**Background**

Crews that build ground-mounted solar parks still carry modules from the pallet to the rack by hand. A module measures up to 2,280 x 1,134 x 30 mm and weighs 33 kg. We sell small tracked machines to these contractors and to hire fleets. They ask for a tracked solar panel installation manipulator that brings a full pallet along the row and sets the modules on their racks, with one operator on foot.

**Goals**

- Pick up a 1,500 kg pallet from the ground, carry it and raise it by 1 m. The load centre is 500 mm from the fork face.
- Handle 150 kg at the gripper. Take modules one by one off a tight stack and set them flat, upright or between.
- Set a flat module 5 m from the axis that the machine turns about, or 5 m above ground (not both at once).
- Stay upright with both loads on board. The machine moves on after every few modules, so there is no time for setting up.
- Travel at 2.5 km/h, and travel and work on slopes up to 10%.
- Load the ground with no more than 60 kPa on average, fully laden.

**Constraints**

- Width up to 2.5 m. Dry mass 3,610 kg.
- Fork arms to ISO 2328 class 2A; 12 V electrics.
- No single failure of power or grip may drop a module. With the engine dead, both loads can be brought down.
- Outdoor work in rain and dust.
- 100 machines a year, at a works cost below 80,000 euros.
- We are a steel fabrication shop. We pay for no tooling that serves only this machine, and we have no equipment to brush the edges of large sheets.

The designer's answer:

## Two loads ahead of the tracks

The pallet decides the balance. With the mast upright, its centre lies 1.39 m ahead of the front idlers: 14.7 kN x 1.39 m = 20.4 kN m. A 150 kg load 5 m from the slew axis lies 3.51 m ahead of them and adds only 5.2 kN m. So the engine, tanks and turret go behind the middle of the tracks, and the mast stands close in front.

Fully laden, with fluids, I expect 6.0 t. The tracks touch the ground over 1,856 mm, so 250 mm belts would give 59 kN / (2 x 0.25 x 1.856 m²) = 64 kPa. Belts of 320 mm give 50 kPa.

## What lost, and why

| Choice | Taken | Rejected |
|---|---|---|
| Balance | Five 100 mm steel slabs under the tail | Outriggers: they must be set at every stop |
| Arm | Three-section telescope on a turret | Folding arm: two joints must work together to push a pane straight out |
| Grip | Ten suction cups | Edge clamps: stacked frames leave no room for fingers |
| Boom tubes | Plain hollow section | Folded high-strength profiles: lighter, but they cost more in forming and welding |
| Jib rotator | 3.5 kN m slewing drive | A 1.5 kN m drive: the load asks 1.57 |

The slabs weigh 0.1137 m² x 0.5 m x 7,850 = 446 kg and act 2.05 m behind the idlers. That gives 9.0 kN m, more than the 150 kg load takes. The price is mass.

## A boom that doubles its stroke

The sections are 180 x 200 x 8, 130 x 160 x 8 and 80 x 120 x 6 mm. One cylinder pushes the middle section by 1,380 mm, and ropes move the inner one by the same again. Side gaps of 17 mm leave room for the 7 mm ropes and for nylon strips, which are shimmed to 0.5 mm of play.

If the inner section jams, the cylinder's 25 kN goes into one pair of ropes: 12.5 kN each, against 34 kN at break. Relief valves on the cylinder set that limit.

The inner tube is worst at the middle section's mouth. The farthest load hangs 3.81 m beyond the strips there: 1.47 kN x 3.81 m / 67,700 mm³ = 83 MPa from the payload alone. Own weight and twist raise the local peak to an estimated 245 MPa in S355, to be checked with strain gauges.

## Holding glass

Each 125 mm cup is rated at 750 N. Ten hold 7.5 kN, five times the load on a flat pane. On an upright pane, with friction 0.5, they hold 2.5 times. Two pumps serve five cups each. One circuit alone would hold an upright pane only 1.27 times, so every cup has its own non-return valve. With one cup lost, nine still hold 2.3 times.

That is dry glass. In rain friction can fall to 0.2, and nine cups then hold 1.35 kN: 4.2 times a 33 kg module, but less than the 1.47 kN of a 150 kg load. For that the head needs more or larger cups, or a ledge under the pane; none of these is in the model yet.

Each pump runs on its own battery. The long cable to the head then carries only 3 A for the chargers, besides the CAN signals, and a broken cable does not stop the pumps.

## What each axis must give

| Axis | Asked | Given |
|---|---|---|
| Travel, both tracks | 59 kN x (10% slope + 10% rolling) = 11.8 kN | 2 x 3.5 kN m / 0.202 m = 34.7 kN |
| Slew | 10% of the boom's 26 kN m = 2.6 kN m | 4.5 kN m |
| Boom lift, level | about 26 kN m | 80 kN x 0.545 m = 43.6 kN m |
| Jib, fully folded | about 2.3 kN m | about 2.6 kN m |
| Rotator | 1.47 kN x 0.845 m + 0.33 for jib and head = 1.57 kN m | 1.85 kN m |
| Head tilt, 45° down | 0.68 + 0.08 for the head = 0.76 kN m | 23.6 kN x 38 mm = 0.90 kN m |
| Mast tilt, forks up | 14.5 kN m plus the mast's weight | 2 x 34.5 kN x 0.449 m = 31 kN m |
| Fork lift | 2 x 14.7 = 29.4 kN plus the carriage | 49.9 kN |

The fork ram carries twice the load because leaf chains double its stroke. That keeps the lowered mast short enough to stay under the boom.

Slew and rotator are self-locking worm drives, so they need no separate brakes. The slew drive's twelve M16 screws on 290 mm see 4 x 26 / (12 x 0.29) = 30 kN each at most, against a proof load of 157 mm² x 830 MPa = 130 kN in class 10.9.

A 39 kW diesel drives two 22 cm³ pumps at 1,800 rpm: 79 L/min, or 21 kW at 160 bar.

## Cut plate, stock tube and bought hydraulics

At 100 a year nothing repays a mould or die. The shop makes the structure and buys what has seals or gears.

| Family | Material | Process and what it asks |
|---|---|---|
| Frames, turret, lugs, mast ties | S355 plate | Cut flat, some folded, welded |
| Boom, chassis beams | S355 hollow section | Sawn square, drilled |
| Housing, doors, roofs | DC01, 2 mm | Laser cut, folded; clinch nuts |
| Slew and rotator seats | S355 | Faced after welding, round a spigot that centres the drive |
| Pivot pins | 42CrMo4 | Turned, hardened, ground |
| Sprockets | C45 | Cut, bored, hardened |
| Wear strips | PA6 | Sawn, drilled |
| Cup frame | S235 tube | Sawn, welded |
| Controller board | FR4 | Etched, placed, lacquered with its sockets and fuses masked |

Welded widths vary, so shim packs take up the play at the boom and mast pivots and behind the mast rollers.

With no means to brush large sheets, a chamfer mill breaks the exposed edges of doors, roofs, deck and guards by 0.3 mm. Sheets are screwed down through their own holes for this; each fender gets two 5.5 mm holes for it. The lower part of each fender's nose is out of the cutter's reach and is dressed by hand.

## Hoses, cables and stopping

Oil and current pass the slew axis through a rotary union with a slip ring. At the boom they run in an energy chain, and from the tip a free loop hangs to the head. That loop limits the rotator to half a turn each way, which the controller keeps by an encoder.

Two stop buttons lie in series in two relay channels. A stop cuts the valves and the engine but leaves the vacuum running. A hand pump and the valves' hand levers bring boom and forks down without the engine.

## Building and servicing

The order is: weld and paint the frames and chassis; fit running gear and tracks; fit engine, tanks and valves; add union, slew drive and housing; then turret, boom, head and mast. The front roof halves slide out sideways from under the turret. The union comes out through a 180 x 410 mm window in the pedestal, with the turret in place. A hatch opens over engine and radiator.

## Check against the brief

| Target | Verdict |
|---|---|
| 1,500 kg pallet, raised 1 m | Stroke met: 1.3 m; the mast's strength to be tested |
| 150 kg at the gripper | Missed for an upright pane on wet glass with one cup lost: 1.35 kN against 1.47, so the grip must change as said above. The rest is to be tested; the folded jib has only about 12% in hand |
| Modules off a tight stack, set flat to upright | Angles met with the boom up to 59°: jib and head turn the cups from straight ahead to straight down. Lifting single panes off a stack to be tested |
| Flat module at 5 m reach | Met in length: 5.5 m, boom level, jib and head each 45° down. Whether the limiter allows 5 m with a full pallet on the forks is still open |
| Flat module at 5 m height | Met: 5.6 m, boom at 59° |
| Upright with both loads | To be tested. Estimated margin at full reach is 1.3, and 1.14 with forks up, mast forward and jib turned up. The limiter acts at 1.33, so a full pallet shortens the reach. It stops every move that would take the margin below 1.33 on the slope at hand, fork lift, forward mast tilt and travel included; the reach this leaves with a full pallet has to be worked out. It feels a slope only once the tracks are on it, so it also bars travel until the telescope is closed and the forks are at most 0.3 m up |
| No setting-up | Met: no outriggers. How long it takes to close the telescope and lower the forks before each move is still to be measured |
| 2.5 km/h | Met: 22 x 1,800 / (21 x 45) = 41.9 rpm, x 1.267 m = 3.2 km/h, or about 3.0 after leakage |
| 10% slope | Pull met; stability to be tested |
| 60 kPa | Met on average: 50, at the estimated mass |
| Width 2.5 m | Met: 2,206 mm over the door hinges |
| Dry mass 3,610 kg | Missed: about 4.1 t. The slabs and plain tubes are part of the price. Without the slabs it would still weigh 4.1 - 0.446 = 3.65 t and tip sooner, so we ask the buyer whether 4.1 t will do, and release waits for the answer |
| ISO 2328 2A, 12 V | Met: carriage 407 mm high, forks 76 mm below it; battery, starter, proportional valves and vacuum units are all 12 V, and the sensors in the lift and jib cylinders must be ordered for it |
| No dropped module | Met in the sums for one cup, hose or pump with a 33 kg module, wet or dry; leakage on dirty glass to be tested |
| Lowering without engine | To be tested |
| Rain and dust | To be tested; the board is in a sealed box, and lacquered because dew can still form in there |
| 80,000 euros | Open: not costed yet, and to be added up from suppliers' prices and shop hours before release. Stock tube, cut plate, bought hydraulics and the absence of special tooling serve it |

Three more weak spots remain. The telescope must overcome the friction of heavily loaded strips at full reach, so these need grease, and their friction has yet to be set against the cylinder's 25 kN. The slew and rotator ratings must be confirmed by their suppliers. The two larger boom tubes are not everyday stock sizes, so their supply and price must be settled first.

design.py (build123d, millimetres) builds the pieces and their assembly, and ends with product, the parts list, where each made piece names the folder of its shop programs. Part 1 of 7:

FILE: design.py
"""Tracked solar panel installation manipulator: crawler, fork mast, slewing three-section boom and vacuum head."""

import math
from functools import cache

from build123d import *

# The machine's frame has x rearward from the middle of the tracks. Boom, knuckle, jib, head and mast have x forward from their own pins.

# Running gear
WHEELBASE, GAUGE, AXLE_Z = 1856, 1800, 235
TRACK_W, BELT_R, BELT_T = 320, 185, 28  # width, inside radius, carcass
TEETH, TRACK_LINKS = 28, 110
GUIDE_H, GUIDE_GAP, GUIDE_W = 25, 40, 25  # the two rows of lugs inside the track
SPROCKET_T, TOOTH_H, HUB_D, SPROCKET_PCD, SPROCKET_BOLTS, SPROCKET_LEAD_IN = 25, 16, 250, 282, 12, 2
DRIVE_PILOT, DRIVE_PCD, DRIVE_BOLTS, DRIVE_DEPTH = 200, 232, 9, 150
FRAME_GAP, FRAME_T = 200, 8
FRAME_INNER_T, BULKHEAD_T = 20, 12  # the inner plate carries the overhung sprocket
FRAME_NOSE, FRAME_SPLIT, FRAME_TAIL = -1015, -730, 712
FRAME_LOW, FRAME_SCALLOP, FRAME_KNEE, FRAME_TOP, FRAME_LEAN = 82, 135, 255, 340, 15
ROLLER_R, ROLLER_FIRST, ROLLER_PITCH, ROLLERS = 60, -665, 255, 6
CARRIER_X, CARRIER_R, CARRIER_SPAN = 10, 38, 100
YOKE_BACK, SPRING_L, BULKHEAD_X, GUIDE_BAR, GUIDE_TIE_X = -700, 250, -250, 30, -640
GREASE_X, GREASE_W, GREASE_LOW, GREASE_BOLT, GREASE_EDGE, GREASE_RISE = -122, 170, 150, 53, 20, 63
GREASE_SLOT, GREASE_SLOT_Z, GREASE_DIP, GREASE_THREAD = (80, 50), 185, 25, 14  # the valve looks down and out through the slot behind the cover
RAM_TAIL, RAM_FLATS = 30, 24  # the flats of the grease ram's tail are keyed in the bulkhead
PANEL_AT, PANEL, LASHING_XS = (-850, 242), (315, 155, 5), (-665, 610)
TRACK_Y, SPROCKET_X = GAUGE / 2, WHEELBASE / 2
FRAME_IN, FRAME_OUT = TRACK_Y - FRAME_GAP / 2, TRACK_Y + FRAME_GAP / 2
ROLLER_Z, CARRIER_Z = AXLE_Z - BELT_R + ROLLER_R, AXLE_Z + BELT_R - CARRIER_R
ROLLER_XS = [ROLLER_FIRST + k * ROLLER_PITCH for k in range(ROLLERS)]
SPROCKET_SEAT = FRAME_GAP / 2 - SPROCKET_T / 2  # from the drive's flange

# Chassis and deck; tubes are (width, height, wall)
CLEARANCE, BEAM, BEAM_XS = 200, (150, 100, 6), (-640, -220, 400, 700)
RAIL, RAIL_Y, RAIL_FRONT, RAIL_REAR = (100, 150, 8), 340, -1330, 1175
TAIL_BEAM, POST, MID_POST, CAP_T = (200, 150, 6), (200, 100, 5), (150, 100, 5), 6
MID_POST_X, POST_XS = 490, (805, 1275)
WIDTH, DECK_Z, DECK_T, DECK_FRONT, DECK_REAR = 2180, 725, 5, 180, 1820
DECK_TUBE, FENDER_TUBE = (40, 80, 5), (80, 80, 4)
FENDER_W, FENDER_KNEE, FENDER_NOSE, FENDER_FOOT, FENDER_R = 560, -1235, -1478, 342, 8
FENDER_RIBS = (-1150, BEAM_XS[1])
FENDER_HOLE_XS = (-1050, 50)  # each fender is screwed down by these two holes while its edges are broken
STAND_H, POST_FOOT, POST_BOLTS = 105, (220, 100, 10), ((-85, 0), (85, 0))
BALLAST_FRONT, BALLAST_STEP, BALLAST_T, BALLAST_SLABS = 925, (1100, 600), 100, 5
SLEW_X, PEDESTAL_W, PEDESTAL_T, PEDESTAL_FOOT_T, PEDESTAL_TOP_T = 560, 360, 10, 20, 26
PEDESTAL_WINDOW = (90, -22, 388)  # half its width, sill and head; the rotary union comes out through it
SKID = [(1420, 720), (1420, 560, 15), (1630, 560, 20), (1695, 510, 20), (1815, 600, 10), (1815, 640), (1778, 640), (1778, 720)]
SKID_YS, GUARD_Z = (-900, 20), 575
BEAM_TOP = CLEARANCE + BEAM[1]
RAIL_TOP, DECK_UNDER = BEAM_TOP + RAIL[1], DECK_Z - DECK_T - DECK_TUBE[1]
SIDE_Y = WIDTH / 2
FENDER_IN = SIDE_Y - FENDER_W

# Housing
SKIN, EAVE_Z, ROOF_Z, ROOF_Y, ROOF_SPLIT, LIP = 2, 1170, 1320, 960, 1000, 40
EDGE_BREAK = 0.3  # the chamfer on cut edges that a hand meets: housing, doors, deck, fenders, guards, jib plates, pump tray and backrest
LEDGE, FOOT_LEDGE, LEDGE_L, LEDGE_BOLT_YS = (30, 30, 3), (60, 30, 3), 1800, (-780, -120, 120, 780)
ROOF_BOW, BOW_L, ROOF_SEAL = (40, 20, 2), 1900, (30, 1830, 2.5)  # the roofs squeeze the seal by a fifth
DOOR_Z, DOOR_H, DOOR_GAP, HINGE_SPAN = 970, 370, 3, 260
FRONT_DOOR, REAR_DOOR = (290, 660, 7, 92), (1410, 360, 4, 86)  # hinge line, width, columns of vents, their pitch
VENT, VENT_ROWS, VENT_PITCH, VENT_EDGE = (36, 14), 6, 62, 60
GRILLE_AT, GRILLE_PITCH, GRILLE_COUNT = (1640, 948), (86, 54), (4, 7)
HINGE_H, HINGE_LEAF, HINGE_T, HINGE_RISE, HINGE_HOLES = 60, 32, 3, 7, ((20, -18), (20, 18))
LATCH, LATCH_PAN, LATCH_EDGE, LATCH_DEPTH = (112, 120), (80, 84), 62, 18
LATCH_HOLES = [(x, y) for x in (-48, 48) for y in (-51, 51)]
EYE_X, AERIAL_AT = 280, (900, -600)
STOP_AT, ISOLATOR_AT, FRONT_STOP_AT = (480, 1230), (480, 1120), (950, 1100)  # on the rear wall and the front wall
KEY_AT, PENDANT_AT, HORN_AT, BEACON_AT = (380, 1230), (380, 1120), (280, 1230), (640, 860)  # on the rear wall, and on the roof beside the turret
HATCH_AT, HATCH, HATCH_LAP, FILLER_HOLE = (1560, -450), (360, 700), 25, 130  # in the roofs, over engine and radiator and over each tank
LOUVRE, LOUVRE_YS, LOUVRE_ROWS, LOUVRE_PITCH = (110, 10), (598, 720, 888, 1010), 19, 20  # in the rear wall, too narrow for a finger

# What the housing hides
ENGINE_X, ENGINE_Y, CRANK_Z = 1540, 220, 900
FLYWHEEL_Y, SUMP_Y, MOUNT_H, MOUNT_STUD, ENGINE_FOOT_T = -90, -540, 50, 28, 11  # in the engine's own frame
FAN_Z, FAN_R, FAN_GAP = 265, 180, 22  # the mounts let the fan move 8 mm at most
ENGINE_FEET = [(x, y) for x in (-185, 185) for y in (-720, -300)]
RADIATOR_Y, RADIATOR_FEET = ENGINE_Y - 985, ((-205, 62), (205, 62))
AIR_BOX_X, AIR_BOX_Y = 1290, RADIATOR_Y - 48  # the fan blows through the radiator into this corner, and out by side, rear and floor
TANK, TANK_T, TANK_X, TANK_Y, TANK_FOOT_T = (640, 540, 365), 3, 570, 570, 8
TANK_FEET_XS, TANK_BOLT_Y = (-260, 160), 290
TANK_NECK, TANK_RETURN, TANK_HATCH, TANK_DRAIN = (-200, 210), (220, 130), (-190, -70), (0, -130)  # in lid and floor; y runs outboard
TANK_OUTLET, TANK_CASE_PORT, BAFFLE = (-130, 70), (130, 200), (470, 320)  # in the back; the baffle parts return from outlet
TANK_PIPE, NECK_L, DOWN_PIPE_L = (65, 2), 150, 260
CLEAN_OUT, CLEAN_OUT_PCD, CLEAN_OUT_D, CLEAN_OUT_BOLTS, GASKET_T, GASKET_SET = 140, 170, 200, 8, 2, 1.7
CASE_DRAIN_AT = (990, -TANK_Y - TANK_CASE_PORT[0])
VALVE_AT, VALVE_SECTION = (560, -965), 48
HAND_PUMP_AT, HAND_PUMP_FEET = (305, -975), ((0, -60), (0, 60))  # behind the left front door, beside the valve's levers
BOX_AT, BOX, BOX_WALL = (1120, -950), (230, 200, 80), 4
BOARD, BOARD_Y, BOARD_Z = (200, 110, 1.6), -25, 14  # set back 62 mm from the glands, for plugs and fingers
BOARD_HOLES = [*[(x, y) for x in (-95, 95) for y in (-50, 50)], (-42, -13), (30, 8)]  # the last two take the push on the fuses
BATTERY_AT, BATTERY = (1080, 760), (300, 175, 190)
POSTS, POST_D, POST_H, TERMINAL_STUD, FUSE_H = ((-115, -50), (115, -50)), 19, 20, 32, 26  # minus, plus
AIR_FILTER_AT, SILENCER_AT, CAN_FEET = (1400, 740), (1660, 740), ((0, -110), (0, 110))

# Slew drive and turret
SLEW_LOW, SLEW_H, SLEW_R, SLEW_BOLTS, SLEW_INNER_PCD, SLEW_OUTER_PCD = 1230, 155, 270, 12, 290, 420
SLEW_WORM, SLEW_RATIO = (275, 40), 80  # the worm's distance from the axis and its height
UNION_D, UNION_PCD, UNION_L, ROTOR_D, ROTOR_PEG = 110, 175, 170, 80, 56
UNION_HOLE, UNION_EAR_T, RAIN_STRETCH = 142, 12, 1  # the rotor's collar passes this hole, and water drains round the union
UPSTAND, WEB_DRAIN, HAND_HOLE = (166, 150, 12), (40, 15), (130, 110)  # round the rotor, at the foot of each web, and to the valve's levers
SLEW_PILOTS, SLEW_PILOT_H, ROTATOR_PILOT, ROTATOR_PILOT_H, PILOT_PLAY = (210, 350), 4, 80, 3, 0.2  # spigots on the four faced seats
ENCODER_THREAD, ENCODER_STUD, ENCODER_L = 20, 14, 45
BASE_FRONT, BASE_REAR, BASE_W, BASE_T = 225, 1135, 500, 21
CHEEK_GAP, CHEEK_T, CHEEK_FRONT, CHEEK_R, CHEEK_PORT = 210, 12, 282, 80, (610, 1450)
PIVOT, LIFT_FOOT, TURRET_VALVE_X = (1055, 1945), (375, 1587), 950
BOSS_PROUD, BOOM_BUSH_L, PIN_BOSS_D = 8, 40, 65
BASE_Z = SLEW_LOW + SLEW_H
TURRET_Z = BASE_Z + BASE_T

# Boom
BOOM_ANGLE, BOOM_RANGE, BOOM_AXIS, STROKE = 51.5, (0, 70), 150, 1380
OUTER, MIDDLE, INNER = (180, 200, 8), (130, 160, 8), (80, 120, 6)  # the widths leave 17 mm each side for the ropes
OUTER_SPAN, MIDDLE_SPAN, INNER_SPAN = (-545, 1780), (-420, 2105), (-330, 2580)
PLATE_T, LUG_T = 10, 12
PAD, PAD_T, SIDE_PAD_T, PAD_BEVEL = (150, 20), 10, 15, 20  # eight strips at each mouth and tail, two to a corner, take bending and twist
PAD_BACK, PAD_HOLES, PAD_WEAR = 90, ((-55, 0), (55, 0)), 2  # from the tube's end; no metal comes nearer to a running face than PAD_WEAR
PAD_SHIM = 1.5  # shims of 0 to 3 mm under each pad leave 0.5 mm in the tubes as delivered, and take up wear
LIFT_EYE, TELE_FOOT, TELE_EYE, STEADY_X, COLLAR_BOLT = (1717, -33), (108, 312), (2100, 312), 1640, (2090, 245)
SADDLE_PORT, SADDLE_PORT_D, SADDLE_BOLT = (-35, 160), 40, (60, 160)
SADDLE_CAP, SADDLE_CAP_T, TELE_LUG_HEEL = (-90, 190), 15, -60  # the cap takes the telescope's thrust to the saddle plates
TAIL_BOLTS = [(y, z) for y in (-72, 72) for z in (-80, 80)]
ROPE_D, ROPE_R, SHEAVE_W, GROOVE_R, GROOVE_DEPTH, GROOVE_ANGLE = 7, 58, 15, 3.7, 9.5, 30  # sheaves of over 16 rope diameters
FRONT_SHEAVE, ROPE_Y, LUG_Y = (2176, 70), 50, 47  # an extending rope runs each side of the inner section
REAR_SHEAVE_X, REAR_SHEAVE_Y, RETRACT_Y, RETRACT_ZS = -472, -13, -73, (158, 182)  # two lie flat; their ropes run beside the middle section
SHEAVE_RIM, SHEAVE_BORE, KEEPER_R, SHEAVE_SHIM = 64, 28, 69, 6.5  # keepers stand 2 mm from the rims
ROPE_SLOT, ROPE_LUG, ROPE_STUD, ROPE_THREAD, ROPE_SWAGE = 8, (24, 20, 10), 12, 20, 65  # swaged ends; the stud has this much thread to spare each way
DRAG, DRAG_WALL, DRAG_R, DRAG_PITCH, DRAG_BEND, DRAG_Y = (42, 36), 4, 55, 46, (200, 210), -127  # energy chain on the far side: width and height, bend's radius and centre
DRAG_ENDS, DRAG_FOOT, DRAG_BOLT_YS, TROUGH_T, TROUGH_LIP = (1580, 2280), 50, (10, 24), 3, 28  # at the fixed and the moving end
ARM_SPAN, POST_SPAN, ARM_ROOT = (2110, 2170), (2280, 2390), 190  # the brackets under the chain on the middle and the inner section
LINE_D, LINE_PITCH, LINE_Z, CLAMP_XS, POST_CLAMP_X = 8, 10, 102, (450, 1000, 1480), 2365
CLAMP_HALF, CLAMP_BOLT, CLAMP_GRIP = (20, 52, 10), 20, 0.2  # the grooves are this much smaller than the lines
COLLAR_SPAN, COLLAR_NOSE, COLLAR_TOP, COLLAR_LOW, MOUTH_BRIDGE_H = (2030, 2175), 2204, 345, -8, 50
REEL_AT, REEL_D, REEL_FEET, WIRE_EYE, WIRE_EYE_D = (520, -56), 96, ((-60, 0), (60, 0)), (2453, 276), 7
JIB_PIN, ROCKER_PIN, ROD_PIN, TRUNNION, GOOSENECK_CREST = (2990, 85), (2885, 115), (2815, 295), (2500, 270), (2860, 125, 36)
JIB_STROKE, JIB_RAM_TRAVEL, JIB_RAM_TAIL = 320, (-75, 236), -200
TRUNNION_FLANGE, TRUNNION_PCD, TRUNNION_TIP, TRUNNION_RELIEF, TIP_VALVE = (56, 6), 42, 36, 1, (2640, 140)
TRUNNION_TIE, TRUNNION_TIE_L = (2485, 70), 70

# Knuckle, rotator, jib and head
JIB_RISE, JIB_RANGE, LINK_PIN = 2.5, (-25, 95), (-125, 108)
ROTATOR_AT, JIB_X = (65, 80), 140  # the rotator's foot and the jib's origin, from the jib pin
ROTATOR_H, ROTATOR_R, OUTPUT_R = 90, 130, 118  # a 7 inch slewing drive, the smallest stock size that turns the rated load
ROTATOR_MOTOR_D, ROTATOR_MOTOR_L = 80, 130  # the SAE A motor with a 25 mm shaft that this drive takes
ROTATOR_FOOT_R, ROTATOR_CASE, ROTATOR_FLOOR = 105, (16, 74), 24  # the gear case stands on a smaller foot, which clears the gooseneck with the jib folded
ROTATOR_BOLTS, ROTATOR_PCD, OUTPUT_PCD, ROTATOR_TAP = 8, 174, 200, 21  # M12
ROTATOR_WORM, ROTATOR_WORM_D, ROTATOR_RATIO = (142, 44), 60, 47  # module 5
RACE_D, RACE_BORE, WHEEL_R = 178, 110, 111.5  # the rotator's ball race and the roots of its wheel
JIB_GAP, JIB_T, WEB_T, FLANGE_T = 72, 8, 5, 12
TILT_PIN, TILT_FOOT, JIB_EYE, JIB_PORT = (630, -545), (70, -545), (95, -13), (455, -535)
JIB_WINDOW = [(225, -165, 6), (250, -490, 10), (450, -490, 6)]
JIB_THROAT, JIB_HEEL, JIB_BROW, JIB_CREST, JIB_LOBE = (25, -150, -55), (112, -483, -12), (612, -465, -30), (150, 23, 55), 50
JIB_WEBS = [((190, 48), (560, -458)), ((88, -160), (128, -478)), ((247, -186), (429, -450))]  # front, rear, window
HEAD_DROP, TILT_RANGE, LEVER, NECK_GAP = 7.5, 45, 58, 32
HEAD_STROKE = 82  # the piston meets the ends of its barrel at the ends of the range, with the rod 5 mm clear of the neck's boss
FRAME_AT, FRAME_TUBE, CUP_RAIL_L, CUP_RAIL_SPAN, UPRIGHT_Y, CROSSBEAM_L = (275, 40), (45, 45, 2), 1000, 490, 270, 620
CROSSBEAM_TUBE = (*FRAME_TUBE[:2], 4)  # this wall keeps the open ends square under the twist of an upright pane
CUPS, CUP_PITCH, CUP_D, STEM_L, CUP_VALVE_L = 5, 220, 125, 110, 25
SLEEVE_HOLE, STEM_HOLE, TEE_Z = 25, 16.5, -FRAME_TUBE[0] - 28
TRAY, PUMP_Z, PUMP_L, PUMP_FEET = (560, 360, 3), 105, 230, ((-130, 0), (130, 0))

# Mast and forks
MAST_PIN, MAST_LEAN, MAST_RANGE = (-1497, 210), 3.5, (-6, 12)
MAST_STROKE, MAST_DROP = 600, 50
TILT_STROKE, TILT_PORTS = 146, (80, 250)  # the pistons meet the ends of their barrels at the ends of the range
MAST_REEL_AT, MAST_REEL_D, MAST_REEL_FEET = (15, -205), 64, ((-48, 0), (48, 0))  # on the upper tie; its wire runs up to the crosshead
CHANNEL, MAST_X, MAST_LOW, MAST_TOP, OUTER_WEB, INNER_WEB = (130, 50, 12), 115, -45, 1415, 330, 276
MAST_PLATE_T, TIE_T, TIE_ZS, TILT_LUG, TILT_ANCHOR = 20, 30, (290, 1115), (-10, 475), (-900, 520)
MAST_ROLLER_D, INNER_ROLLERS, CARRIAGE_ROLLERS, STUB_D = 105, (90, 610), (140, 460), 45
SOLE_T, TIE_BACK, TIE_RIB_H = 40, -15, 70  # the sole carries twice the load on the forks, the upper tie once
RAM_X, CHAIN_SHEAVE, CHAIN_R, CHAIN_Y = 90, (100, 1335), 50, 110
ANCHOR_L, ANCHOR_RISE = 100, 40  # each end of a chain can be drawn in 32 mm and let out 25
BAR, BAR_X, BAR_LOW, CARRIAGE_H, CARRIAGE_W = (30, 100), 255, -14, 407, 900  # ISO 2328 class 2A
LIP_W, LIP_H, LIP_ANGLE, LIP_ROOT, NOTCH, NOTCH_PITCH, NOTCHES = 16, 13, 20, 3, (16, 8), 80, 10  # the lip and the latch notches of ISO 2328 class 2
FORK, FORK_L, FORK_Y, FORK_DROP = (100, 35), 1120, 280, 76
HOOK_ROOM = (15, 15)  # the carriage plates stand back this far from the bars' lips and backs, so that the forks slide past them
BACKREST_TOP, BACKREST_RAIL_Z, BACKREST_D, SLATS, SLAT_PITCH = 920, 480, 60, 4, 180
CARRIAGE_Y, CHAIN_SHELF_Z = INNER_WEB - 54, 150

# Pins: diameter and the width that each one grips
PIN_PLAY, END_PLAY, PIN_HEAD, PIN_RELIEF = 0.06, 0.4, 5, 0.5
PIN_FLAT, PIN_STOP = 0.5, (10, 25, 6)  # a flat on each head lies against a welded stop, so that the pin turns only in its bushes
SHIM = 3  # packs of 0 to twice this take up the welded widths
SHIM_RINGS = {20: (28, 2), 25: (35, SHIM), 35: (45, SHIM), 45: (55, SHIM), 50: (62, SHIM)}  # DIN 988: outside, and the pack as drawn; one lies under every circlip
CHEEK_GRIP = CHEEK_GAP + 2 * (CHEEK_T + BOSS_PROUD)
LINKAGE_GAP = INNER[0] + 2 * PLATE_T + 2
PINS = {
    "boom": (50, CHEEK_GRIP),
    "lift foot": (35, CHEEK_GRIP),
    "lift eye": (35, OUTER[0] + 2 * (PLATE_T + BOSS_PROUD)),
    "mast": (35, RAIL[0] + 2 * (LUG_T + BOSS_PROUD)),
    "short": (25, 56),
    "collar": (25, MIDDLE[0] + 2 * PLATE_T),
    "linkage": (25, LINKAGE_GAP + 2 * PLATE_T),
    "head": (25, JIB_GAP + 2 * JIB_T),
    "tilt foot": (20, JIB_GAP + 2 * JIB_T),
    "lever": (20, NECK_GAP + 2 * PLATE_T),
    "front sheave": (25, MIDDLE[0] + 2 * PLATE_T),
    "rear sheave": (25, 2 * (SHEAVE_W + 1) + 3 * JIB_T),
}
CIRCLIPS = {20: (1.2, 19, 1.3, 4, 2.6), 25: (1.2, 23.9, 1.3, 4.4, 3), 35: (1.5, 33, 1.6, 5.6, 3.9), 50: (2, 47, 2.15, 6.9, 5.1)}  # DIN 471: thickness, groove, its width, lug, back
HEXAGONS = {5: (8, 3.5), 6: (10, 4), 8: (13, 5.3), 10: (16, 6.4), 12: (18, 7.5), 16: (24, 10)}  # ISO 4017: across flats, head
LOCK_NUTS = {6: (5.2, 7), 8: (6.8, 9.2), 10: (8.4, 11.4), 12: (10.8, 14.4)}  # ISO 7040: thread, whole height
CLINCH_HOLE, INSERT_HOLE, INSERT_L = 6.4, 7, 8  # M5 self-clinching nut, M6 heat-set insert
# Bolts are class 10.9; those in tapped holes are set with thread locker
CLEAR = {3: 3.4, 5: 5.5, 6: 6.6, 8: 9, 10: 11, 12: 13.5, 16: 17.5}
UP = (Align.CENTER, Align.CENTER, Align.MIN)
DOWN = (Align.CENTER, Align.CENTER, Align.MAX)
CUT = Mode.SUBTRACT


# ---------------------------------------------------------------- sketch and feature helpers
def polar(r, angle):
    return Vector(r * math.cos(math.radians(angle)), r * math.sin(math.radians(angle)))


def ring_of(pcd, count, start=0.0, centre=(0, 0)):
    return [tuple(Vector(centre) + polar(pcd / 2, start + 360 * k / count))[:2] for k in range(count)]


def joined(arcs):
    """A face bounded by arcs (start, middle, end) and the straight lines between them."""
    edges = []
    for (a, m, b), following in zip(arcs, arcs[1:] + arcs[:1]):
        if (a - b).length > 1e-6:
            edges.append(Edge.make_three_point_arc(a, m, b))
        if (b - following[0]).length > 1e-6:
            edges.append(Edge.make_line(b, following[0]))
    face = Face(Wire(edges))
    return face if face.normal_at().Z > 0 else -face


def outline(*corners):
    """A polygon of corners (x, y) or (x, y, fillet radius)."""
    points, arcs = [Vector(c[0], c[1]) for c in corners], []
    for k, corner in enumerate(corners):
        p, r = points[k], corner[2] if len(corner) > 2 else 0
        a, b = (points[k - 1] - p).normalized(), (points[(k + 1) % len(points)] - p).normalized()
        half = math.acos(max(-1, min(1, a.dot(b)))) / 2
        arcs.append((p + a * (r / math.tan(half)), p + (a + b).normalized() * (r / math.sin(half) - r), p + b * (r / math.tan(half))) if r else (p, p, p))
    return joined(arcs)


def lobes(*circles):
    """The outline of a band drawn anticlockwise round circles (x, y, radius); a negative radius is hollow, none a sharp corner."""
    circles = [(Vector(c[0], c[1]), c[2] if len(c) > 2 else 0) for c in circles]
    normals = []
    for (p, r), (q, s) in zip(circles, circles[1:] + circles[:1]):
        normals.append(math.degrees(math.atan2((q - p).Y, (q - p).X) - math.acos((r - s) / (q - p).length)))
    arcs = []
    for k, (p, r) in enumerate(circles):
        a, b = normals[k - 1], normals[k]
        sweep = (b - a) % 360 if r > 0 else -((a - b) % 360)
        arcs.append((p + polar(r, a), p + polar(r, a + sweep / 2), p + polar(r, b)))
    return joined(arcs)


def folded(path, t, r):
    """The section of a bent sheet: one face follows path, the metal lies to its left, and r is the inside radius."""
    points = [Vector(p) for p in path]
    lefts = [Vector(0, 0, 1).cross((b - a).normalized()) for a, b in zip(points, points[1:])]
    face, back = [path[0]], [tuple(points[0] + lefts[0] * t)[:2]]
    for p, a, b in zip(points[1:], lefts, lefts[1:]):
        inward = a.cross(b).Z > 0
        face.append((p.X, p.Y, r + t if inward else r))
        back.append((*tuple(p + (a + b) * (t / (1 + a.dot(b))))[:2], r if inward else r + t))
    return outline(*face, path[-1], tuple(points[-1] + lefts[-1] * t)[:2], *back[::-1])


def holes(d, *points):
    """Round holes in the open sketch."""
    with Locations(*points):
        Circle(d / 2, mode=CUT)


def window(x0, x1, y0, y1, r=10):
    """A round-cornered opening in the open sketch."""
    with Locations(((x0 + x1) / 2, (y0 + y1) / 2)):
        RectangleRounded(x1 - x0, y1 - y0, r, mode=CUT)


def block(x0, x1, y0, y1, z0, z1, r=0, mode=Mode.ADD):
    """A box in the open part, with its upright edges rounded by r."""
    box = Solid.make_box(x1 - x0, y1 - y0, z1 - z0, Plane((x0, y0, z0)))
    add(box.fillet(r, box.edges().filter_by(Axis.Z)) if r else box, mode=mode)


def rod(a, b, d, mode=Mode.ADD):
    """A cylinder from a to b in the open part."""
    a, b = Vector(a), Vector(b)
    add(Solid.make_cylinder(d / 2, (b - a).length, Plane(a, z_dir=b - a)), mode=mode)


def bores(d, points, z0, z1):
    """Upright holes in the open part."""
    add([Solid.make_cylinder(d / 2, z1 - z0, Plane((x, y, z0))) for x, y in points], mode=CUT)


def turned(*corners):
    """A body of revolution about z from corners (radius, z) or (radius, z, fillet)."""
    with BuildPart() as part:
        with BuildSketch(Plane.XZ):
            add(outline(*corners))
        revolve(axis=Axis.Z)
    return part.part


def strip(length, width, t):
    """A plain rectangle of plate, lying on z = 0."""
    with BuildPart() as part:
        with BuildSketch():
            Rectangle(length, width)
        extrude(amount=t)
    return part.part


def box_tube(section, length):
    """A length of hollow section along z."""
    w, h, wall = section
    with BuildPart() as part:
        with BuildSketch():
            RectangleRounded(w, h, 2 * wall)
            RectangleRounded(w - 2 * wall, h - 2 * wall, wall, mode=CUT)
        extrude(amount=length)
    return part.part


def ring(outside, bore, length):
    """A plain ring or a length of round tube along z."""
    with BuildPart() as part:
        with BuildSketch():
            Circle(outside / 2)
            Circle(bore / 2, mode=CUT)
        extrude(amount=length)
    return part.part


def spigot(d, z, height):
    """The pilot that is left standing on a faced seat, with its lead-in, in the open part."""
    r = (d - PILOT_PLAY) / 2
    add(turned((0, z), (r, z), (r, z + height - 1), (r - 1, z + height), (0, z + height)))


def sleeve(outside, bore, length, c=1):
    """A turned boss or spacer with a lead-in at each edge."""
    ro, ri = outside / 2, bore / 2
    return turned((ri + c, 0), (ro - c, 0), (ro, c), (ro, length - c), (ro - c, length), (ri + c, length), (ri, length - c), (ri, c))


def pin_seat(name):
    """From under a pin's head to its circlip groove."""
    return PINS[name][1] + SHIM_RINGS[PINS[name][0]][1] + END_PLAY


def pin_neck(r, relief=PIN_RELIEF):
    """The relief between a ground shank and its head, as corners."""
    return [(r - relief, 0, relief), (r - relief, -2 * relief, relief), (r, -2 * relief)]


def pin(name):
    """A headed pin with a circlip groove; the head bears on z = 0, its flat faces +x and the shank points to -z."""
    d = PINS[name][0]
    _, groove, slot, _, _ = CIRCLIPS[d]
    r, head, seat = (d - PIN_PLAY) / 2, d / 2 + 4, -pin_seat(name)
    tip = seat - slot - (d // 10 + 2)
    with BuildPart() as part:
        add(turned((0, PIN_HEAD), (head - 1, PIN_HEAD), (head, PIN_HEAD - 1), (head, 0), *pin_neck(r), (r, seat), (groove / 2, seat), (groove / 2, seat - slot), (r, seat - slot), (r, tip + 1), (r - 1, tip), (0, tip)))
        block(d / 2 + PIN_FLAT, head, -head, head, 0, PIN_HEAD, mode=CUT)
    return part.part


# ---------------------------------------------------------------- standard parts
@cache
def hex_bolt(d, length):
    flats, head = HEXAGONS[d]
    with BuildPart() as part:
        with BuildSketch():
            RegularPolygon(flats / 2, 6, major_radius=False)
        extrude(amount=head)
        Cylinder(d / 2, length, align=DOWN)
    return part.part


@cache
def socket_screw(d, length, head_d, head_h, key, crown=0.0):
    with BuildPart() as part:
        Cylinder(head_d / 2, head_h, align=UP)
        chamfer(part.edges().sort_by(Axis.Z)[-1], crown or head_h / 10)
        Cylinder(d / 2, length, align=DOWN)
        with BuildSketch(Plane.XY.offset(head_h)):
            RegularPolygon(key / 2, 6, major_radius=False)
        extrude(amount=-head_h * 0.55, mode=CUT)
    return part.part


def button_screw(length):
    return socket_screw(5, length, 9.5, 2.75, 3, 2)


def sunk_head(d):
    return 2.24 * d  # ISO 10642


def sunk_screw(d, length, key):
    r = sunk_head(d) / 2
    with BuildPart() as part:
        add(turned((0, 0), (r, 0), (d / 2, d / 2 - r), (d / 2, -length), (0, -length)))
        with BuildSketch():
            RegularPolygon(key / 2, 6, major_radius=False)
        extrude(amount=-0.4 * d, mode=CUT)
    return part.part


@cache
def nut(d, flats, height):
    with BuildPart() as part:
        with BuildSketch():
            RegularPolygon(flats / 2, 6, major_radius=False)
            Circle(d / 2, mode=CUT)
        extrude(amount=height)
    return part.part


@cache
def lock_nut(d):
    flats, (height, whole) = HEXAGONS[d][0], LOCK_NUTS[d]
    with BuildPart() as part:
        add(nut(d, flats, height))
        add(turned((d / 2, height), (0.47 * flats, height), (0.4 * flats, whole), (d / 2, whole)))
    return part.part


@cache
def circlip(d):
    t, groove, _, lug, back = CIRCLIPS[d]
    r, gap = groove / 2, d / 7
    with BuildPart() as part:
        with BuildSketch():
            with Locations((0, 0.2 * back)):
                Circle(r + 0.8 * back)
            with Locations((0, -0.6 * r)):
                Rectangle(gap + 9, r + lug, align=(Align.CENTER, Align.MAX))
            Circle(r + lug, mode=Mode.INTERSECT)
            Circle(r, mode=CUT)
            Rectangle(gap, 2 * r, align=(Align.CENTER, Align.MAX), mode=CUT)
        extrude(amount=t)
    return part.part


@cache
def clinch_nut():
    return turned((2.5, -0.9), (CLINCH_HOLE / 2, -0.9), (CLINCH_HOLE / 2, 0), (4.35, 0), (4.35, 2), (2.5, 2))


@cache
def heat_set_insert():
    return turned((3, -INSERT_L), (INSERT_HOLE / 2, -INSERT_L), (INSERT_HOLE / 2, 0), (3, 0))


def bush(bore, outside, length):
    return sleeve(outside, bore, length, 0.3)


BARREL_FLOOR, PISTON_T = 15, 35


def barrel(bore, outside, rod_d, start, end, gland):
    """The tube of a cylinder along x, in the open part."""
    rod((start, 0, 0), (end, 0, 0), outside)
    rod((end - gland / 2, 0, 0), (end - 4, 0, 0), outside + 5)
    rod((start + BARREL_FLOOR, 0, 0), (end - gland, 0, 0), bore, CUT)
    rod((start + BARREL_FLOOR, 0, 0), (end, 0, 0), rod_d + 0.1, CUT)


def piston_at(start, stroke, length, closed, opened):
    """Where the piston of a cylinder stands at that length, when the range uses its whole stroke."""
    return start + BARREL_FLOOR + stroke / 2 + length - (closed + opened) / 2


def piston_rod(bore, rod_d, piston, end, thick=PISTON_T):
    rod((piston, 0, 0), (piston + thick, 0, 0), bore - 0.1)
    rod((piston, 0, 0), (end, 0, 0), rod_d)


def cross_eye(x, outside, d, width):
    rod((x, -width / 2, 0), (x, width / 2, 0), outside)
    rod((x, -width, 0), (x, width, 0), d, CUT)


def fork_eye(x, way):
    """A fork for a 25 mm pin on a 20 mm lug; way points to its root."""
    half = PINS["short"][1] / 2
    block(*sorted((x, x + way * 62)), -half, half, -26, 26)
    cross_eye(x, 52, 25, 2 * half)
    block(*sorted((x + way * 13.3, x + way * 23)), -half - PIN_HEAD, -half, -12, 12)  # stop for the flat of the pin
    block(*sorted((x - way * 30, x + way * 44)), -MAST_PLATE_T / 2 - 0.5, MAST_PLATE_T / 2 + 0.5, -30, 30, mode=CUT)


def orbital_motor(d, length, shaft, bolts):
    """An orbital motor's case behind its two-bolt flange on z = 0."""
    with BuildPart() as part:
        with BuildSketch():
            add(lobes((-bolts / 2, 0, 13), (0, -1, d / 2), (bolts / 2, 0, 13), (0, 1, d / 2)))
            holes(CLEAR[10], (-bolts / 2, 0), (bolts / 2, 0))
        extrude(amount=12)
        Cylinder(d / 2 - 6, length, align=UP)
        block(-d / 2 + 10, d / 2 - 10, -d / 2, d / 2, length * 0.45, length, 8)
        bores(shaft + 0.2, [(0, 0)], 0, length / 2)
    return part.part


def valve_bank(sections, width, height, feet):
    """Proportional sections along x between an inlet and an end plate, each with a solenoid and its electronics at one end and a hand lever at the other."""
    half, lever = (sections + 1.5) * VALVE_SECTION / 2, width / 2 + 14
    with BuildPart() as part:
        block(-half, half, -width / 2 + 30, width / 2, 0, height, 4)
        block(-half - 28, half + 28, -width / 2 + 30, width / 2, 0, 10, 4)
        for k in range(sections):
            x = (k - (sections - 1) / 2) * VALVE_SECTION
            block(x - 20, x + 20, -width / 2, -width / 2 + 30, 15, height - 10, 5)
            block(x - 15, x + 15, width / 2, lever + 10, height - 45, height - 5)
            rod((x, lever, height - 5), (x, lever, height + 65), 8)
            rod((x, lever, height + 65), (x, lever, height + 90), 22)
        bores(CLEAR[8], feet, 0, 10)
    return part.part


def valve_feet(sections, width):
    x = (sections + 1.5) * VALVE_SECTION / 2 + 16
    return [(-x, 15), (x, 15)] if width < 120 else [(sx * x, y) for sx in (-1, 1) for y in (-width / 2 + 45, width / 2 - 15)]


MAIN_VALVE, TURRET_VALVE = (6, 130, 130), (2, 110, 110)  # sections, width, height


# ---------------------------------------------------------------- running gear
def track_station(k):
    """The k-th link on the track's inside face: x along the track, y outward."""
    pitch = WHEELBASE / ((TRACK_LINKS - TEETH) / 2)
    straight, half = (TRACK_LINKS - TEETH) // 2, TRACK_LINKS // 2
    turn, k = 180 * (k // half), k % half
    if k < straight:
        return Rot(0, 0, turn) * Pos(-SPROCKET_X + k * pitch, BELT_R)
    return Rot(0, 0, turn) * Pos(SPROCKET_X, 0) * Rot(0, 0, -(k - straight) * 360 / TEETH) * Pos(0, BELT_R)


def make_track():
    tread = AXLE_Z - BELT_R
    lug = outline((-30, BELT_T - 8), (30, BELT_T - 8), (19, tread), (-19, tread))
    guide = outline((-14, 4), (-7, -GUIDE_H), (7, -GUIDE_H), (14, 4))
    pocket = outline((-15, -3), (15, -3), (15, TOOTH_H + 3), (-15, TOOTH_H + 3))
    stations = [track_station(k) for k in range(TRACK_LINKS)]
    with BuildPart() as part:
        with BuildSketch():
            SlotCenterToCenter(WHEELBASE, 2 * (BELT_R + BELT_T))
            SlotCenterToCenter(WHEELBASE, 2 * BELT_R, mode=CUT)
        extrude(amount=TRACK_W / 2, both=True)
        add([Solid.extrude(at * Pos(0, 0, -GUIDE_GAP / 2 + 5) * pocket, (0, 0, GUIDE_GAP - 10)) for at in stations], mode=CUT)
        treads = [Solid.extrude(at * Pos(0, 0, -TRACK_W / 2 if k % 2 else 2) * lug, (0, 0, TRACK_W / 2 - 2)) for k, at in enumerate(stations)]
        guides = [Solid.extrude(at * Pos(0, 0, z) * guide, (0, 0, GUIDE_W)) for at in stations for z in (GUIDE_GAP / 2, -GUIDE_GAP / 2 - GUIDE_W)]
        add(treads + guides)
    return part.part


def frame_hem():
    """The scalloped lower edge of a track frame, front to rear."""
    corners = []
    for x in ROLLER_XS:
        corners += [(x - 75, FRAME_SCALLOP, 15), (x - 40, FRAME_LOW, 15), (x + 40, FRAME_LOW, 15), (x + 75, FRAME_SCALLOP, 15)]
    return [(FRAME_SPLIT, FRAME_SCALLOP), *corners[1:-2], (FRAME_TAIL, FRAME_LOW)]


def make_track_inner_plate():
    with BuildPart() as part:
        with BuildSketch():
            add(outline((FRAME_NOSE, FRAME_TOP, 20), (FRAME_NOSE, FRAME_SCALLOP, 20), *frame_hem(), (SPROCKET_X, FRAME_LOW), (SPROCKET_X, 2 * AXLE_Z - FRAME_LOW), (FRAME_TAIL + 130, 2 * AXLE_Z - FRAME_LOW, 40), (FRAME_TAIL + 40, FRAME_TOP, 40)))
            with Locations((SPROCKET_X, AXLE_Z)):
                Circle(AXLE_Z - FRAME_LOW)
            holes(DRIVE_PILOT + 1, (SPROCKET_X, AXLE_Z))
            holes(CLEAR[12], *ring_of(DRIVE_PCD, DRIVE_BOLTS, 0, (SPROCKET_X, AXLE_Z)))
            holes(CLEAR[16], *[(x, ROLLER_Z) for x in ROLLER_XS])
        extrude(amount=FRAME_INNER_T)
    return part.part


def up_the_lean(rise):
    """A point (y, z) on the outer face of a track side, that far up from its knee."""
    return tuple(Vector(0, FRAME_KNEE) + polar(rise, 90 - FRAME_LEAN))[:2]


def cover_bolts(way):
    """The two bolts of a grease cover, one each side of the knee; z points out of the frame."""
    return [Pos(way * GREASE_BOLT, 0, GREASE_LOW + GREASE_EDGE) * Rot(90, 0, 0), Pos(-way * GREASE_BOLT, *up_the_lean(GREASE_RISE - GREASE_EDGE)) * Rot(90 - FRAME_LEAN, 0, 0)]


FRAME_SHOULDER = (FRAME_TOP - FRAME_KNEE) * math.tan(math.radians(FRAME_LEAN))


def track_side(way):
    """Stands in the xz plane with its outer face at y = 0; the upper half leans in."""
    with BuildPart() as part:
        with BuildSketch(Plane.YZ.offset(FRAME_SPLIT)):
            add(folded([up_the_lean(FRAME_TOP - FRAME_KNEE + 18), (0, FRAME_KNEE), (0, FRAME_LOW)], FRAME_T, 2 * FRAME_T))
        extrude(amount=FRAME_TAIL - FRAME_SPLIT)
        with BuildSketch(Plane.XZ):
            add(outline(*frame_hem(), (FRAME_TAIL, 0), (FRAME_SPLIT, 0)))
            with Locations(*[(x, ROLLER_Z) for x in ROLLER_XS]):
                Circle(CLEAR[16] / 2)
            with Locations((GREASE_X, GREASE_SLOT_Z)):
                SlotOverall(*GREASE_SLOT)  # for the grease gun and a socket
        extrude(amount=-FRAME_T, mode=CUT)
        add([Pos(GREASE_X, 0, 0) * bolt * Solid.make_cylinder(8 / 2, FRAME_T, Plane((0, 0, -FRAME_T))) for bolt in cover_bolts(way)], mode=CUT)
    return part.part


def make_track_side_left():
    return track_side(1)


def make_track_side_right():
    with BuildPart() as part:
        add(mirror(track_side(-1), Plane.XZ, mode=Mode.PRIVATE))
    return part.part


FRAME_TOP_W = FRAME_GAP + FRAME_T - FRAME_SHOULDER - FRAME_T / math.cos(math.radians(FRAME_LEAN))


def make_track_top_plate():
    return strip(FRAME_TAIL - FRAME_SPLIT, FRAME_TOP_W, FRAME_T)


GUIDE_TOP, INNER_KNEE, UNDER_TOP = AXLE_Z + GUIDE_BAR / 2, FRAME_KNEE - FRAME_T * math.tan(math.radians(FRAME_LEAN / 2)), FRAME_TOP - FRAME_T
BULKHEAD_TOP = [(FRAME_GAP, INNER_KNEE, 2 * FRAME_T), (FRAME_GAP - (UNDER_TOP - INNER_KNEE) * math.tan(math.radians(FRAME_LEAN)), UNDER_TOP), (0, UNDER_TOP)]  # it follows the side's bend


def make_track_bulkhead():
    """Closes the frame behind the recoil spring and takes the tensioner's thrust; x = 0 is the inner plate."""
    with BuildSketch() as keyed:
        Circle((RAM_TAIL + 1) / 2)
        Rectangle(RAM_FLATS + 1, 2 * RAM_TAIL, rotation=-GREASE_DIP, mode=Mode.INTERSECT)
    with BuildPart() as part:
        with BuildSketch():
            add(outline((0, ROLLER_Z + 70), (FRAME_GAP, ROLLER_Z + 70), *BULKHEAD_TOP))
            with Locations((FRAME_GAP / 2, AXLE_Z)):
                add(keyed.sketch, mode=CUT)
        extrude(amount=BULKHEAD_T)
    return part.part


def make_guide_tie():
    """Arches over the recoil spring and ties the two idler guides together."""
    with BuildPart() as part:
        with BuildSketch():
            add(outline((0, GUIDE_TOP), (FRAME_GAP, GUIDE_TOP), *BULKHEAD_TOP))
            holes(104, (FRAME_GAP / 2, AXLE_Z))
        extrude(amount=BULKHEAD_T)
    return part.part


def make_idler_guard():
    with BuildPart() as part:
        with BuildSketch():
            add(outline((FRAME_NOSE, FRAME_TOP, 20), (FRAME_NOSE, FRAME_SCALLOP, 20), (FRAME_SPLIT, FRAME_SCALLOP), (FRAME_SPLIT, FRAME_TOP, 20)))
        extrude(amount=FRAME_T)
    return part.part


def make_guard_panel():
    """Doubles the idler guard and laps its seam with the track side."""
    with BuildPart() as part:
        with BuildSketch():
            RectangleRounded(*PANEL[:2], 25)
            with Locations((-40, 0)), GridLocations(65, 0, 3, 1):
                add(outline((-25, 0, 2), (25, -48, 2), (41, -48, 2), (-9, 0, 2), (41, 48, 2), (25, 48, 2)), mode=CUT)
        extrude(amount=PANEL[2])
    return part.part


GUIDE_L = BULKHEAD_X - FRAME_NOSE - 10


def make_idler_guide():
    """Runs back to the bulkhead, so that it carries the idler's side load into the closed frame."""
    with BuildPart() as part:
        Box(GUIDE_L, GUIDE_BAR, GUIDE_BAR)
    return part.part

def make_lashing_eye():
    low, top = FRAME_KNEE - 35, up_the_lean(58)
    with BuildPart() as part:
        with BuildSketch():
            add(outline((0, low), (0, FRAME_KNEE), top, (-50, top[1], 35), (-50, low, 35)))
            holes(26, (-21, FRAME_KNEE + 10))
        extrude(amount=PLATE_T)
    return part.part


def make_track_rib():
    with BuildPart() as part:
        with BuildSketch():
            add(outline((0, FRAME_LOW), (0, FRAME_KNEE), (FRAME_SHOULDER, FRAME_TOP), (-25, FRAME_TOP, 15), (-25, FRAME_LOW, 15)))
        extrude(amount=PLATE_T)
    return part.part


def make_carrier_ear():
    with BuildPart() as part:
        with BuildSketch():
            add(lobes((-45, 0), (45, 0), (0, CARRIER_Z - FRAME_TOP, 22)))
            holes(CLEAR[12], (0, CARRIER_Z - FRAME_TOP))
        extrude(amount=PLATE_T)
    return part.part


def make_grease_cover():
    """Folded over the knee of the track side."""
    with BuildPart() as part:
        with BuildSketch(Plane.YZ):
            add(folded([(0, GREASE_LOW), (0, FRAME_KNEE), up_the_lean(GREASE_RISE)], 3, 3))
        extrude(amount=GREASE_W / 2, both=True)
        add([bolt * Solid.make_cylinder(CLEAR[8] / 2, 3) for bolt in cover_bolts(1)], mode=CUT)
    return part.part


def make_sprocket():
    with BuildPart() as part:
        with BuildSketch() as teeth:
            Circle(BELT_R)
            with PolarLocations(BELT_R, TEETH, 90):
                add(outline((-3, -12), (TOOTH_H, -4, 3), (TOOTH_H, 4, 3), (-3, 12)))
            fillet(teeth.vertices().filter_by(lambda v: math.hypot(v.X, v.Y) < BELT_R + 0.1), 3)
            Circle((HUB_D + 0.1) / 2, mode=CUT)
            holes(CLEAR[12], *ring_of(SPROCKET_PCD, SPROCKET_BOLTS))
        extrude(amount=SPROCKET_T)
        chamfer(part.faces().sort_by(Axis.Z)[0].inner_wires().sort_by(SortBy.LENGTH)[-1].edges(), SPROCKET_LEAD_IN)
    return part.part


def make_travel_motor():
    """Piston motor, brake and spindle of a travel drive; z = 0 is the flange that is bolted to the frame."""
    with BuildPart() as part:
        add(turned((0, -DRIVE_DEPTH + 50), (85, -DRIVE_DEPTH + 50), (DRIVE_PILOT / 2 - 4, -30), (DRIVE_PILOT / 2, -26), (DRIVE_PILOT / 2, 0), (132, 0), (132, 22), (80, 22), (80, 130), (0, 130)))
        block(-70, 70, -55, 55, -DRIVE_DEPTH, -DRIVE_DEPTH + 50, 12)  # counterbalance valve
        bores(12, ring_of(DRIVE_PCD, DRIVE_BOLTS), 0, 22)
    return part.part


def make_travel_hub():
    r, flange = HUB_D / 2, SPROCKET_PCD / 2 + 15
    with BuildPart() as part:
        add(turned((80.1, 23), (r, 23), (r, SPROCKET_SEAT - 20), (flange, SPROCKET_SEAT - 20), (flange, SPROCKET_SEAT), (r, SPROCKET_SEAT), (r, 240, 12), (0, 240), (0, 130.5), (80.1, 130.5)))
        bores(12, ring_of(SPROCKET_PCD, SPROCKET_BOLTS), SPROCKET_SEAT - 20, SPROCKET_SEAT)
        bores(16, [(0, 0), (0, 80)], 236, 240)  # oil plugs
    return part.part


def make_roller_axle():
    with BuildPart() as part:
        add(turned((0, -FRAME_GAP / 2), (24, -FRAME_GAP / 2), (24, -90.5), (16, -90.5), (16, 90.5), (24, 90.5), (24, FRAME_GAP / 2), (0, FRAME_GAP / 2)))
        bores(16, [(0, 0)], FRAME_GAP / 2 - 35, FRAME_GAP / 2)
        bores(16, [(0, 0)], -FRAME_GAP / 2, -FRAME_GAP / 2 + 35)
    return part.part


def make_roller_shell():
    waist, edge = ROLLER_R - GUIDE_H - 4, GUIDE_GAP / 2 + GUIDE_W + 3
    return turned((16.05, -90), (ROLLER_R, -90, 4), (ROLLER_R, -edge - 4), (waist, -edge), (waist, edge), (ROLLER_R, edge + 4), (ROLLER_R, 90, 4), (16.05, 90))


def make_carrier_axle():
    end = CARRIER_SPAN / 2
    with BuildPart() as part:
        add(turned((0, -end), (11, -end), (11, -18.5), (9, -18.5), (9, 18.5), (11, 18.5), (11, end), (0, end)))
        bores(12, [(0, 0)], end - 24, end)
        bores(12, [(0, 0)], -end, -end + 24)
    return part.part


def make_carrier_shell():
    return turned((9.05, -18), (CARRIER_R, -18, 3), (CARRIER_R, 18, 3), (9.05, 18))


def make_idler_wheel():
    shoulder, rim = BELT_R - GUIDE_H - 4, GUIDE_GAP / 2 - 2
    half = [(20.05, 50), (45, 50), (55, 10), (shoulder - 25, 10), (shoulder - 15, 45), (shoulder, 45), (shoulder, rim), (BELT_R, rim)]
    return turned(*half, *[(r, -z) for r, z in half[::-1]])


def make_idler_yoke():
    """About the idler's axle, in the machine's directions."""
    back, side, groove = YOKE_BACK + SPROCKET_X, FRAME_GAP / 2, GUIDE_BAR + 0.5
    with BuildPart() as part:
        block(-55, back, -side + 9, side - 9, -40, 40, 6)
        block(-60, back - 30, -50.5, 50.5, -50, 50, mode=CUT)
        rod((0, -60, 0), (0, 60, 0), 40)
        for y in (-side, side - groove):
            block(-60, back, y, y + groove, -groove / 2, groove / 2, mode=CUT)  # runs on the guides
        rod((back - 24, 0, 0), (back, 0, 0), 30.5, CUT)
    return part.part


GREASE_PORT, GREASE_STUD = GREASE_X - YOKE_BACK, 12


def make_tensioner():
    """Recoil spring, preloaded on its rod, and grease ram; z = 0 is the face against the yoke, and the port in its tail looks along x."""
    end, tail, r, coils = BULKHEAD_X - YOKE_BACK, GREASE_PORT + 20, RAM_TAIL / 2, []
    for k in range(8):
        z = 14 + k * (SPRING_L - 24) / 8
        coils += [(28, z), (46, z + 1, 8), (46, z + 21, 8), (28, z + 22)]
    with BuildPart() as part:
        add(turned((0, -20), (15, -20), (15, 0), (46, 0), (46, 12), (28, 12), *coils, (28, SPRING_L - 10), (46, SPRING_L - 10), (46, SPRING_L), (32, SPRING_L), (32, end - 60), (20, end - 60), (20, end - 12), (40, end - 12), (40, end), (r, end), (r, tail - 2), (r - 2, tail), (0, tail)))
        for s in (-1, 1):
            block(*sorted((s * RAM_FLATS / 2, s * r)), -r, r, end, tail, mode=CUT)
        rod((RAM_FLATS / 2 - GREASE_STUD - 3, 0, GREASE_PORT), (r, 0, GREASE_PORT), GREASE_THREAD, CUT)
    return part.part


def make_grease_valve():
    """Grease goes in by its nipple, and comes out when it is unscrewed by a turn."""
    with BuildPart() as part:
        add(turned((0, -GREASE_STUD), (GREASE_THREAD / 2, -GREASE_STUD), (GREASE_THREAD / 2, 0), (5, 0), (5, 50), (2.5, 52), (2.5, 55), (3.25, 56), (3.25, 60, 2), (0, 60)))
        with BuildSketch():
            RegularPolygon(19 / 2, 6, major_radius=False)
        extrude(amount=45)
    return part.part


# ---------------------------------------------------------------- chassis and deck
def make_cross_beam():
    return box_tube(BEAM, 2 * (FRAME_IN - FRAME_INNER_T))


def make_main_rail():
    return box_tube(RAIL, RAIL_REAR - RAIL_FRONT)


def make_tail_beam():
    return box_tube(TAIL_BEAM, 2 * RAIL_Y + RAIL[0] + 40)


def make_tail_cap():
    return strip(*TAIL_BEAM[:2], CAP_T)


def make_counterweight():
    """One of the slabs that sit on the tail beam, between the rails."""
    beam, top, (x, z) = POST_XS[1] - TAIL_BEAM[0] / 2, DECK_UNDER - CAP_T, BALLAST_STEP
    with BuildPart() as part:
        with BuildSketch():  # stepped for the hoses to the right track
            add(outline((BALLAST_FRONT, BEAM_TOP, 15), (beam, BEAM_TOP), (beam, RAIL_TOP, 6), (beam + TAIL_BEAM[0], RAIL_TOP), (beam + TAIL_BEAM[0], top, 15), (x + 30, top, 15), (x, z, 15), (BALLAST_FRONT, z, 15)))
        extrude(amount=BALLAST_T)
    return part.part


def make_small_cap():
    return strip(*MID_POST[:2], CAP_T)


def make_post_cap():
    return strip(*POST[:2], CAP_T)


def make_deck_post():
    return box_tube(POST, DECK_UNDER - CAP_T - RAIL_TOP)


def make_mid_post():
    return box_tube(MID_POST, DECK_UNDER - CAP_T - RAIL_TOP)


def make_post_stand():
    return box_tube(FENDER_TUBE, STAND_H)


def make_post_foot():
    with BuildPart() as part:
        with BuildSketch():
            RectangleRounded(*POST_FOOT[:2], 10)
            holes(CLEAR[12], *POST_BOLTS)
        extrude(amount=POST_FOOT[2])
    return part.part


def make_fender_post():
    return box_tube(FENDER_TUBE, DECK_UNDER - BEAM_TOP - STAND_H - 2 * POST_FOOT[2])


def make_fender_rib():
    return box_tube(FENDER_TUBE, FENDER_W - 2 * DECK_T)


def make_deck_side_tube():
    return box_tube(DECK_TUBE, DECK_REAR - DECK_FRONT)


def make_deck_cross_tube():
    return box_tube(DECK_TUBE, WIDTH - 2 * DECK_TUBE[0])


def make_deck_stringer():
    return box_tube(DECK_TUBE, POST_XS[0] - DECK_TUBE[0] * 1.5 - DECK_FRONT)


def fender_line(depth):
    """The fender's line, depth under its top face, from the deck to the foot."""
    shift = depth * math.tan(math.radians(22.5))
    return [(DECK_FRONT, DECK_Z - depth), (FENDER_KNEE + shift, DECK_Z - depth), (FENDER_NOSE + depth, DECK_Z - FENDER_KNEE + FENDER_NOSE - shift), (FENDER_NOSE + depth, FENDER_FOOT)]


def make_fender():
    with BuildPart() as part:
        with BuildSketch():
            add(folded(fender_line(0), DECK_T, FENDER_R))
        extrude(amount=FENDER_W)
        for x in FENDER_HOLE_XS:
            rod((x, DECK_Z - DECK_T, FENDER_W / 2), (x, DECK_Z, FENDER_W / 2), CLEAR[5], CUT)
    return part.part


def make_fender_skirt():
    top, hem = fender_line(DECK_T), fender_line(DECK_Z - DECK_UNDER)
    with BuildPart() as part:
        with BuildSketch():
            add(outline(top[0], (*top[1], FENDER_R + 2), (*top[2], FENDER_R + 2), top[3], hem[3], (*hem[2], 10), (*hem[1], 10), hem[0]))
        extrude(amount=DECK_T)
    return part.part


def shifted(points, by):
    return [(x + by[0], y + by[1]) for x, y in points]


TANK_BOLTS = [[(TANK_X + x, s * TANK_Y + y) for x in TANK_FEET_XS for y in (-TANK_BOLT_Y, TANK_BOLT_Y)] for s in (-1, 1)]
LEDGE_BOLTS = [(x, y) for x in (DECK_FRONT + SKIN + 48, DECK_REAR - SKIN - 48) for y in LEDGE_BOLT_YS]
BOX_FEET = [(x, y) for x in (-BOX[0] / 2 - 12, BOX[0] / 2 + 12) for y in (-50, 50)]
STRAP_FEET = [(0, -BATTERY[1] / 2 - 28), (0, BATTERY[1] / 2 + 28)]
DECK_BOLTS = [*TANK_BOLTS[0], *TANK_BOLTS[1], *LEDGE_BOLTS, *shifted(valve_feet(*MAIN_VALVE[:2]), VALVE_AT), *shifted(RADIATOR_FEET, (ENGINE_X, RADIATOR_Y)),
             *shifted(STRAP_FEET, BATTERY_AT), *shifted(CAN_FEET, AIR_FILTER_AT), *shifted(CAN_FEET, SILENCER_AT), *shifted(HAND_PUMP_FEET, HAND_PUMP_AT)]


def over_tank(side, spot):
    """A place on a tank's lid or floor, in the machine's x and y."""
    return TANK_X + spot[0], side * (TANK_Y + spot[1])


def deck_half(side):
    """The outline of half the deck, notched round the pedestal."""
    half = PEDESTAL_W / 2 + 2
    return outline((DECK_FRONT, 0), (SLEW_X - half, 0), (SLEW_X - half, side * half), (SLEW_X + half, side * half), (SLEW_X + half, 0), (DECK_REAR, 0), (DECK_REAR, side * SIDE_Y), (DECK_FRONT, side * SIDE_Y))


def make_deck_left():
    with BuildPart() as part:
        with BuildSketch():
            add(deck_half(-1))
            window(ENGINE_X - 125, ENGINE_X + 125, ENGINE_Y - 800, ENGINE_Y - 280)  # sump
            window(AIR_BOX_X + 20, ENGINE_X + 205, -SIDE_Y + 50, SKID_YS[0] - 8)  # hot air
            window(VALVE_AT[0] - 150, VALVE_AT[0] + 150, VALVE_AT[1] - 25, VALVE_AT[1] + 55)  # work ports
            holes(CLEAR[8], *[p for p in DECK_BOLTS if p[1] < 0])
            holes(CLEAR[10], *shifted(ENGINE_FEET, (ENGINE_X, ENGINE_Y)))
            holes(5, *shifted(BOX_FEET, BOX_AT))
            holes(80, over_tank(-1, TANK_DRAIN))
            holes(50, CASE_DRAIN_AT)
        extrude(amount=DECK_T)
    return part.part


def make_deck_right():
    with BuildPart() as part:
        with BuildSketch():
            add(deck_half(1))
            holes(CLEAR[8], *[p for p in DECK_BOLTS if p[1] > 0])
            holes(70, (SILENCER_AT[0], SILENCER_AT[1] + 175))  # tail pipe
            holes(80, over_tank(1, TANK_DRAIN))
        extrude(amount=DECK_T)
    return part.part


def make_skid():
    with BuildPart() as part:
        with BuildSketch():
            add(outline(*SKID))
        extrude(amount=CAP_T)
    return part.part


GUARD_AT = (SKID[0][0] + 175, (SKID_YS[0] + CAP_T + SKID_YS[1]) / 2)


def make_sump_guard():
    with BuildPart() as part:
        with BuildSketch():
            Rectangle(320, SKID_YS[1] - SKID_YS[0] - CAP_T)
            holes(110, (ENGINE_X - GUARD_AT[0], ENGINE_Y + SUMP_Y - GUARD_AT[1]))  # under the oil drain plug
        extrude(amount=DECK_T)
    return part.part


def make_pedestal_foot():
    with BuildPart() as part:
        with BuildSketch():
            RectangleRounded(PEDESTAL_W + 60, PEDESTAL_W + 160, 30)
            Circle(100, mode=CUT)  # drain
        extrude(amount=PEDESTAL_FOOT_T)
    return part.part


PEDESTAL_H = SLEW_LOW - PEDESTAL_TOP_T - BEAM_TOP - PEDESTAL_FOOT_T


def make_pedestal_side():
    return strip(PEDESTAL_W, PEDESTAL_H, PEDESTAL_T)


def make_pedestal_web():
    with BuildPart() as part:
        with BuildSketch():
            Rectangle(PEDESTAL_W - 2 * PEDESTAL_T, PEDESTAL_H)
            window(-PEDESTAL_WINDOW[0], *PEDESTAL_WINDOW, 20)  # for the rotary union and its hoses
        extrude(amount=PEDESTAL_T)
    return part.part


UNION_BOLTS = ring_of(UNION_PCD, 4, 45)


def make_pedestal_flange():
    """Faced after welding; its spigot centres the slewing drive."""
    top = PEDESTAL_TOP_T + SLEW_PILOT_H
    with BuildPart() as part:
        Cylinder(SLEW_R, PEDESTAL_TOP_T, align=UP)
        spigot(SLEW_PILOTS[0], PEDESTAL_TOP_T, SLEW_PILOT_H)
        bores(UNION_HOLE, [(0, 0)], 0, top)
        bores(16, ring_of(SLEW_INNER_PCD, SLEW_BOLTS, 15), 0, top)
        bores(10, UNION_BOLTS, 0, top)
    return part.part
